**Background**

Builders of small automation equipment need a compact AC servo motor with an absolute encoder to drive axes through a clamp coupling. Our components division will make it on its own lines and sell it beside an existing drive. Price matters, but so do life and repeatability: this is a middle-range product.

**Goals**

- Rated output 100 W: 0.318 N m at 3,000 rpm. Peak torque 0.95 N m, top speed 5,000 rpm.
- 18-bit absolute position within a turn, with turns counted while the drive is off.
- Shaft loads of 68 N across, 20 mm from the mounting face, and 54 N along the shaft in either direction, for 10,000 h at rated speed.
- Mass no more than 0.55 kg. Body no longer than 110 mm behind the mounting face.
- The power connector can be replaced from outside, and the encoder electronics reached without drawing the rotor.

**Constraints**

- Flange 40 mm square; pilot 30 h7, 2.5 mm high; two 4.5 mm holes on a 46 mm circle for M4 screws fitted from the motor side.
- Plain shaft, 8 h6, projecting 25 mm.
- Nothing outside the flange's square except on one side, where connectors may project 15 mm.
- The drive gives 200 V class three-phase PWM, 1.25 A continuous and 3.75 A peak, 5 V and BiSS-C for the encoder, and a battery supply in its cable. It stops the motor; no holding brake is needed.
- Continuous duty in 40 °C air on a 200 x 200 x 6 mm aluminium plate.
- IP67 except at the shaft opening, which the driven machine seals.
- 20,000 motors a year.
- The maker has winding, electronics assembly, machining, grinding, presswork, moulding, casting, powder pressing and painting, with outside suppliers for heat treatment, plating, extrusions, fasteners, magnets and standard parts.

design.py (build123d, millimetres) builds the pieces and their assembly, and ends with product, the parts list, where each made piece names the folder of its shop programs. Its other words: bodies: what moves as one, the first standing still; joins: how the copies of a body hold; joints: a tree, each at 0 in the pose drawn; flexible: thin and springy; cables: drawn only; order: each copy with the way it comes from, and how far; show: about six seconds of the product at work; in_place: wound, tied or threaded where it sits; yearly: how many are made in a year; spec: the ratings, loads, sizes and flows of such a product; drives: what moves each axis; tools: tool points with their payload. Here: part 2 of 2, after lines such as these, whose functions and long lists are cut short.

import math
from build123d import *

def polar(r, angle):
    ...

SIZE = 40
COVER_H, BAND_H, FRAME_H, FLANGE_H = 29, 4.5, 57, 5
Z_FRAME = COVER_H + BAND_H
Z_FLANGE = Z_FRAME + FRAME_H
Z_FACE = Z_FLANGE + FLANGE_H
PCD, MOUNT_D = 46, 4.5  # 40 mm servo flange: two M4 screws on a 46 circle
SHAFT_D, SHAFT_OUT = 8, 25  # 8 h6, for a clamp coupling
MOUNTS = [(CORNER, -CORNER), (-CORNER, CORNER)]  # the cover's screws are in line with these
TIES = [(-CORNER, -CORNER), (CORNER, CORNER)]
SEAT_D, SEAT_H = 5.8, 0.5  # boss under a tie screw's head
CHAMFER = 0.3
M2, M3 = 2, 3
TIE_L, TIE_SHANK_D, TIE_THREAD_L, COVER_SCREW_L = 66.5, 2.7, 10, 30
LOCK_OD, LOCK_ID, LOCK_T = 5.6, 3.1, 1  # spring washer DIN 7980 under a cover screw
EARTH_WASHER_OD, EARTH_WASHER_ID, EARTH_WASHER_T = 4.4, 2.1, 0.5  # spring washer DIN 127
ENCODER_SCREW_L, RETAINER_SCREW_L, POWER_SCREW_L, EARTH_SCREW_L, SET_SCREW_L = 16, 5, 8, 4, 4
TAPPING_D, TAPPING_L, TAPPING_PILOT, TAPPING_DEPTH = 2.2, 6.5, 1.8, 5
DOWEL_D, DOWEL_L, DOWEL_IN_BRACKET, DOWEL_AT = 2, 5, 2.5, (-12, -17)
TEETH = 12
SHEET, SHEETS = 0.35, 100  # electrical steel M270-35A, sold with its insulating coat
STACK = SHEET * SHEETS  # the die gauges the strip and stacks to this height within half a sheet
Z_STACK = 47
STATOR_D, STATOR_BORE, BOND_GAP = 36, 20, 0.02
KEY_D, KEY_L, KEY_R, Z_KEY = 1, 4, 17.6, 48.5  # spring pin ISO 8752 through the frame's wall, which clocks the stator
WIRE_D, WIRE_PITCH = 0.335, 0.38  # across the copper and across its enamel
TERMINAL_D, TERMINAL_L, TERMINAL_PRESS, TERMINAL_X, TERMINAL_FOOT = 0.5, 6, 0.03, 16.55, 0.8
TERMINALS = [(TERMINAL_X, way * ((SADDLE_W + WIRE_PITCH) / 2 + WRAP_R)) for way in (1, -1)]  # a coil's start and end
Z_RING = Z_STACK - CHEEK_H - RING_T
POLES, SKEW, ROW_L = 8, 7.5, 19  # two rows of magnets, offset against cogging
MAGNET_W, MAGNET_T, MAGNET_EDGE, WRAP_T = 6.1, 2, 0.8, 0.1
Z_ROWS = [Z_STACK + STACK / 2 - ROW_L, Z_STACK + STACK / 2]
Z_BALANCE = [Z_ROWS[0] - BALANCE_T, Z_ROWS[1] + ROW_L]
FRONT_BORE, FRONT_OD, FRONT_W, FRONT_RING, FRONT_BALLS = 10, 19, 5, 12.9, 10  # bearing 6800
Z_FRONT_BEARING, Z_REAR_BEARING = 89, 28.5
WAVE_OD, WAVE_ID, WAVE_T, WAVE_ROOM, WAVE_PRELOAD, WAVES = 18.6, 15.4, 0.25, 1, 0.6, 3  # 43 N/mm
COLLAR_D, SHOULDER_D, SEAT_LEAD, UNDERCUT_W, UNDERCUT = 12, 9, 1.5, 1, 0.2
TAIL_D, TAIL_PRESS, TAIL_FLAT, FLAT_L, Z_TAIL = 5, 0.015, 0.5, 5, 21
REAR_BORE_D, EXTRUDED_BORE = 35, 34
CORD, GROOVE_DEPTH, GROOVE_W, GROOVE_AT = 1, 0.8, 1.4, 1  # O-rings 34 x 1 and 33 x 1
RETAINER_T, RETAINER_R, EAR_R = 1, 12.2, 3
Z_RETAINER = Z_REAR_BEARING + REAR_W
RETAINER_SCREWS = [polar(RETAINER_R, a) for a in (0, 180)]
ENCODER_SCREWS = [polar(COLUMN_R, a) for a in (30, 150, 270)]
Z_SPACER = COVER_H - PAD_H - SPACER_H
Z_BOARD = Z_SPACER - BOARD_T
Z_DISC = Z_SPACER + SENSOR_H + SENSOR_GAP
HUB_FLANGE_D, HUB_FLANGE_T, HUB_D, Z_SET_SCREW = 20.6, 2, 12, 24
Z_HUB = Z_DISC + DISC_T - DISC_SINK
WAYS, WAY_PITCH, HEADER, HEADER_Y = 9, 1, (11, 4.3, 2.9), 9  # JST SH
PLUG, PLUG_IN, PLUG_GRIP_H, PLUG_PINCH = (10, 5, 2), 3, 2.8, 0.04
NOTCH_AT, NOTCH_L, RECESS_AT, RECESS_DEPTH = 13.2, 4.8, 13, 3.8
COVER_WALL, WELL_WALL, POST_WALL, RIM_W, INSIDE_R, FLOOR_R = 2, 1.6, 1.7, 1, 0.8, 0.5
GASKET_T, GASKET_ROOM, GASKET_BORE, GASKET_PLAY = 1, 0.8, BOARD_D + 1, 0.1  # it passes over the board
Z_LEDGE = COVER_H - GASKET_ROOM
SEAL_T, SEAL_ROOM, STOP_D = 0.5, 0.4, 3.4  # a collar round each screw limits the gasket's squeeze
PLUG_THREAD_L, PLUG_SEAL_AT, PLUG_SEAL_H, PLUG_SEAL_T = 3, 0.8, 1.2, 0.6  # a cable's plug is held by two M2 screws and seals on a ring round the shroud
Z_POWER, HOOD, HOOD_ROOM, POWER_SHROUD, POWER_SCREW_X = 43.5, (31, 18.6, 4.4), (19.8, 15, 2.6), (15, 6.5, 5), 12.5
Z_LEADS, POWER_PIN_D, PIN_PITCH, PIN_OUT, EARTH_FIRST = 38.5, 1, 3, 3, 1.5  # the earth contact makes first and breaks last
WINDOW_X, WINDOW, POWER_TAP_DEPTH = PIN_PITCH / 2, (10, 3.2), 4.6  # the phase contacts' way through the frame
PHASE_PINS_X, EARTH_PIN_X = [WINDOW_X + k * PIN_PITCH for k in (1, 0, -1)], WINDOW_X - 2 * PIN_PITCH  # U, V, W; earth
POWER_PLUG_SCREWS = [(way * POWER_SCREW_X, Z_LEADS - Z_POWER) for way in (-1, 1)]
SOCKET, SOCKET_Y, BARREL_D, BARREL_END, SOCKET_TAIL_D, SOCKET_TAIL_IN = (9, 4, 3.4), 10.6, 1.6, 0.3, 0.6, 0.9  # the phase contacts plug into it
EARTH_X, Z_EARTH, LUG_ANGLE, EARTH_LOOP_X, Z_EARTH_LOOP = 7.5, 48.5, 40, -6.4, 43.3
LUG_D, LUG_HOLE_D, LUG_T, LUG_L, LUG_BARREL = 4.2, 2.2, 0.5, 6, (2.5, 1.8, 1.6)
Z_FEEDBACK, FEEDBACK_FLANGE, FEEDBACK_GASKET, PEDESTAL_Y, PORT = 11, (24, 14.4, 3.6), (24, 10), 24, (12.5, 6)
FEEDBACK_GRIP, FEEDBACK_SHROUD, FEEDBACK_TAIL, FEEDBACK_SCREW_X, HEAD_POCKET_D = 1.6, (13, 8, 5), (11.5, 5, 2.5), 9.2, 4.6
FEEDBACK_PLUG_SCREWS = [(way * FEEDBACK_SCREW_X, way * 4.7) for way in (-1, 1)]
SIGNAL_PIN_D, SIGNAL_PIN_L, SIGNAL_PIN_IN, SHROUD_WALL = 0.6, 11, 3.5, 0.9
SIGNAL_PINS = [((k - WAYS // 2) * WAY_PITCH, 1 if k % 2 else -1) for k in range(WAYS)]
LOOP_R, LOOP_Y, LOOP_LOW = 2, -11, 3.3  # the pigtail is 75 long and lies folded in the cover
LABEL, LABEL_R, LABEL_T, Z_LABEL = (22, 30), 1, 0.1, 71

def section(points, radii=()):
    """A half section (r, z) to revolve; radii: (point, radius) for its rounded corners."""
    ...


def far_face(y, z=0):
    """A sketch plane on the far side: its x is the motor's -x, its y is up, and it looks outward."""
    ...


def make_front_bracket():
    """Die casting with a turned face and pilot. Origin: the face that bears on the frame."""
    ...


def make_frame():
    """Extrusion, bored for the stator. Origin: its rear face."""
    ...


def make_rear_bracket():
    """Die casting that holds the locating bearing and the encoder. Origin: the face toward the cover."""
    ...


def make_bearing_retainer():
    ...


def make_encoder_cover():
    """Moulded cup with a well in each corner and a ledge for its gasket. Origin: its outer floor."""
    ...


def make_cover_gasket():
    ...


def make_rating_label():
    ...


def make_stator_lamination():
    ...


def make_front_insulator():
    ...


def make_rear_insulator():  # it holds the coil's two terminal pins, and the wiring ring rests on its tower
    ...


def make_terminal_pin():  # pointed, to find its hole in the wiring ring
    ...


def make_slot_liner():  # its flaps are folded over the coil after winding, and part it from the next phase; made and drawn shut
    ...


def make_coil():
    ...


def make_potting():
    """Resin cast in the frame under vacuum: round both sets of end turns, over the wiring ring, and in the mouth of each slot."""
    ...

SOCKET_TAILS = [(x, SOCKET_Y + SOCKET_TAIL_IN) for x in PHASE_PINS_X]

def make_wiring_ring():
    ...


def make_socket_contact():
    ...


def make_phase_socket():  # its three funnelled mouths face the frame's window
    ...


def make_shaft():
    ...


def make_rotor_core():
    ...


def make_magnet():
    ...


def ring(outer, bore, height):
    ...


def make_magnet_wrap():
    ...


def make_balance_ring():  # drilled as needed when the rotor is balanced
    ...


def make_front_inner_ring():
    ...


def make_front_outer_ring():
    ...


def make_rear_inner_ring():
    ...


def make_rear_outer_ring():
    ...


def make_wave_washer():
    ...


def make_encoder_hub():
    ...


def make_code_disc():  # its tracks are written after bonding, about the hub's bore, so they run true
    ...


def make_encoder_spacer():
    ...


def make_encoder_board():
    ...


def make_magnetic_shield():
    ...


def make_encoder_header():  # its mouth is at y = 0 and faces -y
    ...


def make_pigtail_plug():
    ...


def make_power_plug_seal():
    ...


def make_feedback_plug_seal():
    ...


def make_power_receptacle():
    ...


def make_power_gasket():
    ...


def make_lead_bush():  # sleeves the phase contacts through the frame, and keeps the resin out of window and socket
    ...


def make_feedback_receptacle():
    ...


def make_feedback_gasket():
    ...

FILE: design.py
def pin(d, length):
    with BuildPart() as p:
        Cylinder(d / 2, length, align=(Align.CENTER, Align.CENTER, Align.MIN))
        chamfer(p.edges().filter_by(GeomType.CIRCLE), d / 10)
    return p.part


def make_power_contact():
    return pin(POWER_PIN_D, Y_PIN_TIPS - Y_PHASE_PIN)


def make_earth_contact():
    return pin(POWER_PIN_D, Y_PIN_TIPS + EARTH_FIRST - Y_EARTH_PIN)


def make_stator_key():
    return pin(KEY_D, KEY_L)


def make_signal_contact():
    return pin(SIGNAL_PIN_D, SIGNAL_PIN_L)


def make_earth_lug():
    with BuildPart() as p:
        with BuildSketch():
            Circle(LUG_D / 2)
            Rectangle(LUG_L, LUG_BARREL[1], align=(Align.MIN, Align.CENTER))
        extrude(amount=LUG_T)
        with Locations((LUG_L, 0)):
            Box(*LUG_BARREL, align=(Align.MAX, Align.CENTER, Align.MIN))
        fillet(p.edges().filter_by(Axis.X).group_by(Axis.Z)[-1], LUG_T)
        Hole(LUG_HOLE_D / 2)
    return p.part


# ================================================================ standard parts
PAN_HEADS = {M2: (4, 1.6), TAPPING_D: (4.2, 1.8), M3: (5.6, 2.4)}  # ISO 7045 and ISO 7049: across, high


def pan_screw(d, length):
    across, high = PAN_HEADS[d]
    rim = (across / 2, high)
    with BuildPart() as p:
        revolve(section([(0, -length), (0.38 * d, -length), (d / 2, 0.12 * d - length), (d / 2, 0), (across / 2, 0), rim, (0, high)], [(rim, 0.45 * high)]), Axis.Z)
        with BuildSketch(Plane.XZ):
            Polygon((-0.15 * d, 0.35 * high), (0.15 * d, 0.35 * high), (d / 2, high), (-d / 2, high), align=None)
        slit = extrude(amount=0.11 * d, both=True, mode=Mode.PRIVATE)
        with PolarLocations(0, 2, angular_range=180):
            add(slit, mode=Mode.SUBTRACT)
    return p.part


TIE_HEAD = [(TIE_SHANK_D / 2, 0), (PAN_HEADS[M3][0] / 2, 0), (PAN_HEADS[M3][0] / 2, PAN_HEADS[M3][1]), (0, PAN_HEADS[M3][1])]
TIE_HEAD_R, CROSS, CROSS_DEPTH = 0.9, (3, 0.7), 1.4


def cross_recess():
    with BuildSketch(Plane.XY.offset(PAN_HEADS[M3][1])) as s:
        with PolarLocations(0, 2, angular_range=180):
            Rectangle(*CROSS)
    return s.sketch


def make_tie_screw():
    """A through bolt with a pan head and a rolled M3 thread, longer than any stock screw."""
    thread = [(0, -TIE_L), (M3 / 2 - UNDERCUT, -TIE_L), (M3 / 2, UNDERCUT - TIE_L), (M3 / 2, TIE_THREAD_L - TIE_L), (TIE_SHANK_D / 2, TIE_THREAD_L - TIE_L)]
    with BuildPart() as p:
        revolve(section(thread + TIE_HEAD, [(TIE_HEAD[2], TIE_HEAD_R)]), Axis.Z)
        extrude(cross_recess(), amount=-CROSS_DEPTH, mode=Mode.SUBTRACT)
    return p.part


def make_set_screw():
    with BuildPart() as p:
        add(pin(M3, SET_SCREW_L).moved(Pos(0, 0, -SET_SCREW_L)))
        with BuildSketch():
            RegularPolygon(M3 / 4, 6, major_radius=False)
        extrude(amount=-M3 / 2, mode=Mode.SUBTRACT)
    return p.part


def split_washer(outer, bore, thickness):
    """A spring washer, pressed flat."""
    with BuildPart() as p:
        add(ring(outer, bore, thickness))
        Box(CHAMFER, outer, thickness, align=(Align.CENTER, Align.MIN, Align.MIN), mode=Mode.SUBTRACT)
    return p.part


def make_lock_washer():
    return split_washer(LOCK_OD, LOCK_ID, LOCK_T)


def make_earth_washer():
    return split_washer(EARTH_WASHER_OD, EARTH_WASHER_ID, EARTH_WASHER_T)


def o_ring(outer):
    with BuildPart() as p:
        Torus((outer - CORD) / 2, CORD / 2)
    return p.part


# ================================================================ places
def up(z, angle=0):
    return Location((0, 0, z), (0, 0, angle))


def from_below(x, y, z):
    return Location((x, y, z), (180, 0, 0))


def on_far_face(x, y, z):
    return Pos(x, 0, 0) * far_face(y, z).location


TOOTH_ANGLES = [360 / TEETH * k for k in range(TEETH)]
Y_HOOD, Y_FEEDBACK = SIZE / 2 + SEAL_ROOM, PEDESTAL_Y + SEAL_ROOM
Y_PHASE_PIN, Y_EARTH_PIN, Y_PIN_TIPS = SOCKET_Y + SOCKET_TAIL_IN + 2 * BARREL_END, Y_HOOD + 0.6, Y_HOOD + HOOD[2] + PIN_OUT
Y_SIGNAL_PIN = Y_FEEDBACK - SIGNAL_PIN_IN
Z_HEADER = Z_BOARD - HEADER[2] / 2

if __name__ == "__main__":
    lamination, liner, coil, magnet = make_stator_lamination(), make_slot_liner(), make_coil(), make_magnet()
    front_insulator, rear_insulator = make_front_insulator(), make_rear_insulator()
    core, balance_ring, dowel = make_rotor_core(), make_balance_ring(), pin(DOWEL_D, DOWEL_L)
    power_contact, signal_contact = make_power_contact(), make_signal_contact()
    terminal_pin, socket_barrel = make_terminal_pin(), make_socket_contact()
    tie_screw, cover_screw, lock_washer = make_tie_screw(), pan_screw(M3, COVER_SCREW_L), make_lock_washer()
    retainer_screw, encoder_screw = pan_screw(M2, RETAINER_SCREW_L), pan_screw(M2, ENCODER_SCREW_L)
    power_screw, feedback_screw = pan_screw(M2, POWER_SCREW_L), pan_screw(TAPPING_D, TAPPING_L)
    assembly = Compound(children=[
        up(Z_FRAME) * make_frame(),  # Frame-1
        up(Z_FLANGE) * make_front_bracket(),  # Front bracket-1
        up(COVER_H) * make_rear_bracket(),  # Rear bracket-1
        up(0) * make_encoder_cover(),  # Encoder cover-1
        *[from_below(x, y, COVER_H - SEAT_H) * tie_screw for x, y in TIES],  # Tie screw
        *[from_below(x, y, RECESS_DEPTH - LOCK_T) * cover_screw for x, y in MOUNTS],  # Cover screw
        *[from_below(x, y, RECESS_DEPTH) * lock_washer for x, y in MOUNTS],  # Lock washer
        *[Pos(*DOWEL_AT, z) * dowel for z in (Z_FLANGE + DOWEL_IN_BRACKET - DOWEL_L, Z_FRAME - DOWEL_IN_BRACKET)],  # Dowel
        up(Z_FLANGE - GROOVE_AT - GROOVE_W / 2) * o_ring(STATOR_D),  # Front O-ring-1
        up(Z_FRAME + GROOVE_AT + GROOVE_W / 2) * o_ring(REAR_BORE_D),  # Rear O-ring-1
        up(Z_LEDGE - (GASKET_T - GASKET_ROOM) / 2) * make_cover_gasket(),  # Cover gasket-1
        on_far_face(0, SIZE / 2, Z_LABEL) * make_rating_label(),  # Rating label-1
        *[up(Z_STACK + SHEET * k, a) * lamination for a in TOOTH_ANGLES for k in range(SHEETS)],  # Stator lamination
        *[up(Z_STACK + STACK, a) * front_insulator for a in TOOTH_ANGLES],  # Front insulator
        *[up(Z_STACK, a) * Rot(180, 0, 0) * rear_insulator for a in TOOTH_ANGLES],  # Rear insulator
        *[up(Z_STACK, a) * side * liner for a in TOOTH_ANGLES for side in (Location(), from_below(0, 0, STACK))],  # Slot liner
        *[up(Z_STACK, a) * coil for a in TOOTH_ANGLES],  # Coil
        *[up(Z_STACK, a) * from_below(x, y, -TERMINAL_FOOT) * terminal_pin for a in TOOTH_ANGLES for x, y in TERMINALS],  # Terminal pin
        on_far_face(0, KEY_R, Z_KEY) * make_stator_key(),  # Stator key-1
        up(Z_STACK) * make_potting(),  # Potting-1
        up(Z_RING) * make_wiring_ring(),  # Wiring ring-1
        Pos(*SOCKET_TAILS[1], Z_RING) * make_phase_socket(),  # Phase socket-1
        *[Pos(x, y, Z_RING) * socket_barrel for x, y in SOCKET_TAILS],  # Socket contact
        up(Z_TAIL) * make_shaft(),  # Shaft-1
        *[up(z, SKEW * row) * core for row, z in enumerate(Z_ROWS)],  # Rotor core
        *[up(z, SKEW * row + 360 / POLES * k) * magnet for row, z in enumerate(Z_ROWS) for k in range(POLES)],  # Magnet
        up(Z_ROWS[0]) * make_magnet_wrap(),  # Magnet wrap-1
        *[up(z) * balance_ring for z in Z_BALANCE],  # Balance ring
        up(Z_FRONT_BEARING) * make_front_inner_ring(),  # Front inner ring-1
        up(Z_FRONT_BEARING) * make_front_outer_ring(),  # Front outer ring-1
        up(Z_REAR_BEARING) * make_rear_inner_ring(),  # Rear inner ring-1
        up(Z_REAR_BEARING) * make_rear_outer_ring(),  # Rear outer ring-1
        up(Z_FRONT_BEARING + FRONT_W - WAVE_PRELOAD / 2) * make_wave_washer(),  # Wave washer-1
        up(Z_RETAINER) * make_bearing_retainer(),  # Bearing retainer-1
        *[Pos(x, y, Z_RETAINER + RETAINER_T) * retainer_screw for x, y in RETAINER_SCREWS],  # Retainer screw
        up(Z_HUB) * make_encoder_hub(),  # Encoder hub-1
        up(Z_DISC) * make_code_disc(),  # Code disc-1
        Location((TAIL_D / 2 - TAIL_FLAT + SET_SCREW_L, 0, Z_SET_SCREW), (0, 90, 0)) * make_set_screw(),  # Set screw-1
        up(Z_SPACER) * make_encoder_spacer(),  # Encoder spacer-1
        up(Z_BOARD) * make_encoder_board(),  # Encoder board-1
        *[from_below(x, y, Z_BOARD) * encoder_screw for x, y in ENCODER_SCREWS],  # Encoder screw
        Pos(0, HEADER_Y) * up(Z_HEADER, 180) * make_encoder_header(),  # Encoder header-1
        Pos(0, HEADER_Y) * up(Z_HEADER, 180) * make_pigtail_plug(),  # Pigtail plug-1
        up(COVER_WALL) * make_magnetic_shield(),  # Magnetic shield-1
        on_far_face(0, Y_HOOD, Z_POWER) * make_power_receptacle(),  # Power receptacle-1
        on_far_face(0, Y_HOOD - SEAL_T, Z_POWER) * make_power_gasket(),  # Power gasket-1
        on_far_face(0, Y_HOOD + HOOD[2] + PLUG_SEAL_AT, Z_LEADS) * make_power_plug_seal(),  # Power plug seal-1
        *[on_far_face(x, Y_PHASE_PIN, Z_LEADS) * power_contact for x in PHASE_PINS_X],  # Power contact
        on_far_face(EARTH_PIN_X, Y_EARTH_PIN, Z_LEADS) * make_earth_contact(),  # Earth contact-1
        *[on_far_face(x, Y_HOOD + HOOD[2], Z_POWER) * power_screw for x in (-POWER_SCREW_X, POWER_SCREW_X)],  # Power screw
        on_far_face(WINDOW_X, SIZE / 2, Z_LEADS) * make_lead_bush(),  # Lead bush-1
        on_far_face(EARTH_X, SIZE / 2, Z_EARTH) * Rot(0, 0, -LUG_ANGLE) * make_earth_lug(),  # Earth lug-1
        on_far_face(EARTH_X, SIZE / 2 + LUG_T, Z_EARTH) * make_earth_washer(),  # Earth washer-1
        on_far_face(EARTH_X, SIZE / 2 + LUG_T + EARTH_WASHER_T, Z_EARTH) * pan_screw(M2, EARTH_SCREW_L),  # Earth screw-1
        on_far_face(0, Y_FEEDBACK, Z_FEEDBACK) * make_feedback_receptacle(),  # Feedback receptacle-1
        on_far_face(0, Y_FEEDBACK - SEAL_T, Z_FEEDBACK) * make_feedback_gasket(),  # Feedback gasket-1
        on_far_face(0, Y_FEEDBACK + FEEDBACK_FLANGE[2] + PLUG_SEAL_AT, Z_FEEDBACK) * make_feedback_plug_seal(),  # Feedback plug seal-1
        *[on_far_face(x, Y_SIGNAL_PIN, Z_FEEDBACK + z) * signal_contact for x, z in SIGNAL_PINS],  # Signal contact
        *[on_far_face(x, Y_FEEDBACK + FEEDBACK_GRIP, Z_FEEDBACK) * feedback_screw for x in (-FEEDBACK_SCREW_X, FEEDBACK_SCREW_X)],  # Feedback screw
    ])

# ================================================================ product
UP, DOWN, BEHIND = [0, 0, 1], [0, 0, -1], [0, 1, 0]
POWER_UNIT = "screw-lock power receptacle, 3 poles and leading earth, 250 V 5 A, IP67 mated, with gasket, plug seal and earth lead"
FEEDBACK_UNIT = "screw-lock feedback receptacle, 9-pole, 30 V 1 A, IP67 mated, with gasket, plug seal and 75 mm pigtail"
SOCKET_UNIT = "right-angle board socket, 3-pole, 3 mm pitch, sealed for potting, 250 V 5 A, 125 C"


def copies(name, count):
    return [f"{name}-{k + 1}" for k in range(count)]


def sheets(tooth):
    return copies("Stator lamination", TEETH * SHEETS)[tooth * SHEETS:(tooth + 1) * SHEETS]


def put(names, way, travel):
    return {"put": [names] if isinstance(names, str) else names, "from": way, "travel": travel}


def made(name, material, finish, **more):
    return {name: {"folder": name.lower().replace(" ", "_"), "material": material, "finish": finish, **more}}


def tapped(d, pitch, start, end):
    return {"male": False, "d": d, "pitch": pitch, "from": start, "to": end}


def plug_nuts(places, top):
    return [tapped(M2, 0.4, [x, y, top], [x, y, top - PLUG_THREAD_L]) for x, y in places]


def terminals(tooth):
    return copies("Terminal pin", 2 * TEETH)[2 * tooth:2 * tooth + 2]


def pole_joins(k):
    """A stack, glued sheet to sheet in its die; its insulators, liners, coil and pins."""
    stack, n = sheets(k), k + 1
    middle = stack[SHEETS // 2]
    return [*[[a, b, "glue"] for a, b in zip(stack, stack[1:])],
            # Insulators and liners are trapped by the coil, and only the resin bonds them
            [f"Rear insulator-{n}", stack[0], "glue"], [f"Front insulator-{n}", stack[-1], "glue"],
            [f"Slot liner-{2 * n - 1}", middle, "glue"], [f"Slot liner-{2 * n}", middle, "glue"], [f"Front insulator-{n}", "Potting-1", "glue"],
            *[[terminal, *join] for terminal in terminals(k) for join in ((f"Rear insulator-{n}", "press"), (f"Coil-{n}", "solder"), ("Wiring ring-1", "solder"))]]


def pole_steps(k):
    n, angle = k + 1, TOOTH_ANGLES[k]
    return [*[put(sheet, UP, 2) for sheet in sheets(k)], put(f"Front insulator-{n}", UP, 5), put(f"Rear insulator-{n}", DOWN, 5), put(terminals(k), DOWN, 5),
            put(f"Slot liner-{2 * n - 1}", [*polar(1, angle + 90), 0], 6), put(f"Slot liner-{2 * n}", [*polar(1, angle - 90), 0], 6),
            {"put": [f"Coil-{n}"], "in_place": "wound"}]


def magnet_steps(row):
    return [put(f"Magnet-{row * POLES + k + 1}", [*polar(1, SKEW * row + 360 / POLES * k), 0], 6) for k in range(POLES)]


def lead(d, finish, *points):
    return {"d": d, "finish": finish, "through": [["frame", list(at), list(way)] for at, way in points]}


def earth_lead():
    """A loop under the hood, so that the receptacle can lie aside while the lug is screwed down."""
    y, y_pin, turn = SIZE / 2 + LUG_BARREL[2] / 2, Y_EARTH_PIN + POWER_PIN_D / 2, (Z_EARTH_LOOP - Z_LEADS) / 2
    x, z = polar(1, 180 + LUG_ANGLE)
    return lead(0.8, "green plastic", ((EARTH_X + LUG_L * x, y, Z_EARTH + LUG_L * z), (x, 0, z)), ((EARTH_X - LUG_L - turn, y, Z_EARTH_LOOP), (-1, 0, 0)),
                ((EARTH_LOOP_X, y, Z_EARTH_LOOP), (-1, 0, 0)), ((EARTH_LOOP_X - turn, y_pin, Z_LEADS + turn), DOWN), ((EARTH_LOOP_X, y_pin, Z_LEADS), (1, 0, 0)),
                ((EARTH_PIN_X - POWER_PIN_D / 2, y_pin, Z_LEADS), (1, 0, 0)))


def signal_lead(x, z, finish):
    """From the plug back across the cover, down, and along its floor to the port: enough for the cover to stand 50 off."""
    y, high, ahead = HEADER_Y + PLUG[1] - PLUG_IN, Z_HEADER - 2 * LOOP_R, (0, -1, 0)
    turn = (high - LOOP_LOW) / 2
    return lead(0.6, finish, ((x, y, Z_HEADER), BEHIND), ((x, y + LOOP_R, high + LOOP_R), DOWN), ((x, y, high), ahead), ((x, LOOP_Y, high), ahead),
                ((x, LOOP_Y - turn, LOOP_LOW + turn), DOWN), ((x, LOOP_Y, LOOP_LOW), BEHIND), ((x, y - 2 * LOOP_R, LOOP_LOW), BEHIND),
                ((x, y + 2 * LOOP_R, Z_FEEDBACK - LOOP_R), (0, 1, 1)), ((x, Y_SIGNAL_PIN, Z_FEEDBACK + z), BEHIND))


MAGNETS, SOCKET_CONTACTS = copies("Magnet", 2 * POLES), copies("Socket contact", len(PHASE_PINS_X))

POWER_PARTS = ["Power receptacle-1", "Power gasket-1", "Power plug seal-1", *copies("Power contact", len(PHASE_PINS_X)), "Earth contact-1"]
FEEDBACK_PARTS = ["Feedback receptacle-1", "Feedback gasket-1", "Feedback plug seal-1", *copies("Signal contact", WAYS)]
SIGNAL_COLOURS = ["red", "black", "blue", "purple", "green", "yellow", "orange", "brown", "grey"]

product = {
    "name": "AC servo motor, 100 W, 40 mm flange, with 18-bit absolute encoder",
    "yearly": 20000,
    "pieces": {
        **made("Frame", "aluminium 6063-T6", "#222124 paint"),
        **made("Front bracket", "aluminium A380", "aluminium", threads=[tapped(M3, 0.5, [*at, 0], [*at, FLANGE_H]) for at in TIES]),
        **made("Rear bracket", "aluminium A380", "#2b292c paint"),
        **made("Encoder cover", "PBT-GF30 V0", "#dc9c22 plastic"),
        **made("Tie screw", "bolt steel 23MnB4", "blackened steel", threads=[{"male": True, "d": M3, "pitch": 0.5, "from": [0, 0, -TIE_L], "to": [0, 0, TIE_THREAD_L - TIE_L]}]),
        **made("Cover gasket", "rubber NBR", "black rubber"),
        **made("Lead bush", "rubber EPDM", "grey rubber"),  # an insulating compound, filled with clay and free of carbon black
        **made("Rating label", "PET", "light grey plastic"),
        **made("Stator lamination", "electrical steel M270-35A", "steel"),
        **made("Front insulator", "PA6-GF30 V0", "white plastic"),
        **made("Rear insulator", "PA6-GF30 V0", "white plastic"),
        **made("Slot liner", "PET", "white plastic"),
        "Coil": {"bought": f"enamelled copper winding wire {WIRE_D}, grade 2, 5.2 m", "material": "copper", "finish": "copper", "flexible": True},
        "Terminal pin": {"bought": f"tinned coil-former pin {TERMINAL_D} x {TERMINAL_L}", "material": "phosphor bronze", "finish": "zinc steel"},
        "Stator key": {"bought": f"spring pin ISO 8752 {KEY_D} x {KEY_L}", "material": "spring steel", "finish": "blackened steel"},
        "Phase socket": {"bought": SOCKET_UNIT, "material": "PPS-GF40", "finish": "black plastic"},
        "Socket contact": {"bought": SOCKET_UNIT, "material": "phosphor bronze", "finish": "brass"},
        **made("Wiring ring", "FR4", "green plastic"),
        **made("Shaft", "steel C45", "steel"),
        **made("Rotor core", "sintered steel", "steel"),  # phosphorus iron FY-4500, which yields at 250 MPa
        **made("Balance ring", "brass C360", "brass"),
        **made("Bearing retainer", "spring steel", "blackened steel"),
        **made("Encoder hub", "aluminium 6061-T6", "aluminium"),
        **made("Encoder spacer", "PPS-GF40", "black plastic"),
        **made("Encoder board", "FR4", "green plastic"),
        **made("Magnetic shield", "steel DC01", "zinc steel"),
        "Potting": {"bought": "epoxy potting resin, class F", "material": "resin", "finish": "clear"},
        "Magnet": {"bought": f"NdFeB N45SH loaf magnet {MAGNET_W} x {MAGNET_T} x {ROW_L}, nickel-plated", "finish": "chrome", "grams": 1.4},
        "Magnet wrap": {"bought": "resin-bonded glass-fibre banding tape 0.1", "finish": "#d9cfa3 plastic", "grams": 0.4},
        "Front inner ring": {"bought": "BEARING 6800"}, "Front outer ring": {"bought": "BEARING 6800"},
        "Rear inner ring": {"bought": "BEARING 626"}, "Rear outer ring": {"bought": "BEARING 626"},  # ordered as 626-2RS C3
        "Wave washer": {"bought": "wave washer for a 19 mm bearing, 25 N", "material": "spring steel", "finish": "blackened steel", "flexible": True},
        "Code disc": {"bought": "bonded-ferrite code disc 19 x 5 x 1, for 16/15 pole pairs", "finish": "dark brown plastic", "grams": 1},
        "Encoder header": {"bought": "JST SH header SM09B-SRSS-TB, 50 V 1 A", "finish": "white plastic", "grams": 0.2},
        "Pigtail plug": {"bought": "JST SH plug SHR-09V-S, 50 V 1 A", "finish": "white plastic", "grams": 0.1},
        "Power receptacle": {"bought": POWER_UNIT, "material": "PBT-GF30 V0", "finish": "black plastic", "threads": plug_nuts(POWER_PLUG_SCREWS, HOOD[2])},
        "Power plug seal": {"bought": POWER_UNIT, "material": "rubber NBR", "finish": "black rubber"},
        "Earth contact": {"bought": POWER_UNIT, "material": "brass C360", "finish": "brass"},
        "Power gasket": {"bought": POWER_UNIT, "material": "rubber NBR", "finish": "black rubber"},
        "Power contact": {"bought": POWER_UNIT, "material": "brass C360", "finish": "brass"},
        "Feedback receptacle": {"bought": FEEDBACK_UNIT, "material": "PBT-GF30 V0", "finish": "black plastic", "threads": plug_nuts(FEEDBACK_PLUG_SCREWS, FEEDBACK_FLANGE[2])},
        "Feedback plug seal": {"bought": FEEDBACK_UNIT, "material": "rubber NBR", "finish": "black rubber"},
        "Feedback gasket": {"bought": FEEDBACK_UNIT, "material": "rubber NBR", "finish": "black rubber"},
        "Signal contact": {"bought": FEEDBACK_UNIT, "material": "brass C360", "finish": "brass"},
        "Earth lug": {"bought": "tinned ring terminal M2", "material": "copper", "finish": "zinc steel"},
        "Front O-ring": {"bought": f"ORING {STATOR_D - 2 * CORD}x{CORD}", "material": "rubber NBR"},
        "Rear O-ring": {"bought": f"ORING {REAR_BORE_D - 2 * CORD}x{CORD}", "material": "rubber NBR"},
        "Dowel": {"bought": f"ISO2338 {DOWEL_D}x{DOWEL_L}"},
        "Cover screw": {"bought": f"ISO7045 M3x{COVER_SCREW_L}", "finish": "blackened steel"},
        "Lock washer": {"bought": "spring lock washer DIN 7980 for M3", "material": "spring steel", "finish": "blackened steel"},
        "Earth washer": {"bought": "spring lock washer DIN 127 for M2", "material": "spring steel", "finish": "zinc steel"},
        "Retainer screw": {"bought": f"ISO7045 M2x{RETAINER_SCREW_L}"},
        "Encoder screw": {"bought": f"ISO7045 M2x{ENCODER_SCREW_L}"},
        "Power screw": {"bought": f"ISO7045 M2x{POWER_SCREW_L}"},
        "Earth screw": {"bought": f"ISO7045 M2x{EARTH_SCREW_L}"},
        "Feedback screw": {"bought": f"TAPPING {TAPPING_D}x{TAPPING_L}"},
        "Set screw": {"bought": f"ISO4026 M3x{SET_SCREW_L}"},
    },
    "bodies": {
        "frame": ["Frame-1"],
        "rotor": ["Shaft-1", *copies("Rotor core", 2), *MAGNETS, "Magnet wrap-1", *copies("Balance ring", 2), "Front inner ring-1", "Rear inner ring-1",
                  "Encoder hub-1", "Code disc-1", "Set screw-1"],
    },
    "joins": [
        *[join for k in range(TEETH) for join in pole_joins(k)], ["Wiring ring-1", "Potting-1", "glue"], ["Potting-1", "Frame-1", "glue"], ["Stator key-1", "Frame-1", "press"],
        [sheets(0)[SHEETS // 2], "Frame-1", "press"],
        *[[name, "Wiring ring-1", "solder"] for name in SOCKET_CONTACTS],
        *[[name, "Shaft-1", "press"] for name in (*copies("Rotor core", 2), *copies("Balance ring", 2), "Front inner ring-1", "Rear inner ring-1", "Encoder hub-1")],
        *[[name, f"Rotor core-{k // POLES + 1}", "glue"] for k, name in enumerate(MAGNETS)],
        *[["Magnet wrap-1", name, "glue"] for name in MAGNETS], *[[f"Balance ring-{k}", f"Rotor core-{k}", "glue"] for k in (1, 2)],
        ["Code disc-1", "Encoder hub-1", "glue"],
        ["Dowel-1", "Front bracket-1", "press"], ["Dowel-2", "Rear bracket-1", "press"],  # m6 in H7, and trapped between blind holes
        ["Encoder header-1", "Encoder board-1", "solder"], ["Pigtail plug-1", "Encoder header-1", "press"],  # the plug has a friction lock
        ["Magnetic shield-1", "Encoder cover-1", "glue"], ["Lead bush-1", "Frame-1", "glue"], ["Rating label-1", "Frame-1", "glue"],
    ],
    "joints": [{"name": "shaft", "type": "hinge", "on": "frame", "moves": "rotor", "at": [0, 0, Z_FACE], "axis": UP}],
    "drives": [{"joint": "shaft", "by": ["Coil-1", "Magnet-1"], "rated": 0.318, "peak": 0.95, "speed": 30000, "brake": False}],
    "tools": [{"on": "Shaft-1", "at": [0, 0, Z_FACE + SHAFT_OUT], "payload_kg": 5.5}],
    # Supply rails, all from the separate drive, which also holds the fuses, the overload trip and the stop circuit:
    #   motor: 200 V three-phase PWM, 1.25 A rated, 3.75 A peak; power contacts 1 to 3 (U, V, W), phase socket, wiring ring, terminal pins, four coils in series a phase, star point
    #   earth: earth contact, green lead, lug, spring washer and screw on a masked spot of the frame, whose bare bore grips the core
    #   encoder: 5 V, 0.15 A; signal contacts 1 and 2; BiSS-C clock on 3 and 4, data on 5 and 6 (RS-422); screen on 9; pigtail to the encoder board's header
    #   turn counter: 3.6 V, 10 uA, from the battery in the drive's cable; signal contacts 7 and 8
    "cables": [
        earth_lead(),
        *[signal_lead(x, z, f"{colour} plastic") for (x, z), colour in zip(SIGNAL_PINS, SIGNAL_COLOURS)],
    ],
    "order": [
        *[{"group": f"pole {k + 1}", "steps": pole_steps(k)} for k in range(TEETH)],
        {"group": "ring", "steps": [{"put": ["Wiring ring-1"]}, put(["Phase socket-1", *SOCKET_CONTACTS], DOWN, 5)]},
        # The poles are closed round a mandrel, which keeps them round until the frame has cooled and the resin has set.
        {"group": "stator", "steps": [*[put(f"@pole {k + 1}", UP, 50) for k in range(TEETH)], put("@ring", DOWN, 10)]},
        {"put": ["Frame-1"]}, put("Stator key-1", BEHIND, 6),
        put("@stator", UP, 55), put("Lead bush-1", BEHIND, 8), {"put": ["Potting-1"], "in_place": "poured"},
        put("Earth lug-1", BEHIND, 8),
        {"group": "earth screw", "steps": [{"put": ["Earth screw-1"]}, put("Earth washer-1", [0, -1, 0], 6)]}, put("@earth screw", BEHIND, 8),
        put(POWER_PARTS, BEHIND, 15), put(copies("Power screw", 2), BEHIND, 12),
        {"group": "rear end", "steps": [{"put": ["Rear bracket-1"]}, put(["Rear inner ring-1", "Rear outer ring-1"], UP, 12), put("Bearing retainer-1", UP, 6),
                                        put(copies("Retainer screw", 2), UP, 10), put("Dowel-2", UP, 8), put("Rear O-ring-1", UP, 8)]},
        {"group": "rotor", "steps": [  # the press fixture turns one core by SKEW against the other
            {"put": ["Shaft-1"]}, put("Balance ring-2", DOWN, 70), put("Rotor core-2", DOWN, 70), put("Rotor core-1", DOWN, 50), put("Balance ring-1", DOWN, 30),
            *magnet_steps(0), *magnet_steps(1), {"put": ["Magnet wrap-1"], "in_place": "wound"},
            put(["Front inner ring-1", "Front outer ring-1"], UP, 35), put("@rear end", DOWN, 20)]},  # pressed on by a sleeve on the inner ring
        put("@rotor", DOWN, 90),
        put("Wave washer-1", UP, 30),
        {"group": "front end", "steps": [{"put": ["Front bracket-1"]}, put("Dowel-1", DOWN, 8), put("Front O-ring-1", DOWN, 8)]},
        put("@front end", UP, 36),
        put(copies("Tie screw", 2), DOWN, 70),
        {"group": "code wheel", "steps": [{"put": ["Encoder hub-1"]}, put("Code disc-1", DOWN, 5)]},
        put("@code wheel", DOWN, 10), put("Set screw-1", [1, 0, 0], 20),
        put("Encoder spacer-1", DOWN, 15),
        {"group": "board", "steps": [{"put": ["Encoder board-1"]}, put("Encoder header-1", DOWN, 5)]},
        put("@board", DOWN, 10), put(copies("Encoder screw", 3), DOWN, 20),
        {"group": "cover", "steps": [{"put": ["Encoder cover-1"]}, put("Magnetic shield-1", UP, 30), put("Cover gasket-1", UP, 5),
                                     put(FEEDBACK_PARTS, BEHIND, 12), put(copies("Feedback screw", 2), BEHIND, 12)]},
        put("Pigtail plug-1", BEHIND, 5),  # it hangs on the leads from the cover, which waits 50 off
        put("@cover", DOWN, 50),
        *[{"group": f"cover screw {k}", "steps": [{"put": [f"Cover screw-{k}"]}, put(f"Lock washer-{k}", UP, 32)]} for k in (1, 2)],
        put("@cover screw 1", DOWN, 35), put("@cover screw 2", DOWN, 35),
        put("Rating label-1", BEHIND, 5),
    ],
    "show": [{"move": {"shaft": 90}, "seconds": 0.8}, {"move": {"shaft": 180}, "seconds": 0.8},
             {"move": {"shaft": 1440}, "seconds": 2.4, "steady": True}, {"move": {"shaft": 0}, "seconds": 2}],
    "spec": {
        "size": [SIZE, None, Z_FACE + SHAFT_OUT], "grams": 450, "volts": 200, "watts": 100,
        "ip": 67,  # all but the shaft opening, which the driven machine seals
        "mates": [["Front bracket-1", f"PCD {PCD}"]],
        "loads": [{"on": "Shaft-1", "newtons": 68, "way": [1, 0, 0], "at": [0, 0, Z_FACE + 20]}, {"on": "Shaft-1", "newtons": 54, "way": DOWN, "at": [0, 0, Z_FACE + SHAFT_OUT]},
                  {"joint": "shaft", "newton_metres": 0.95}],
    },
}
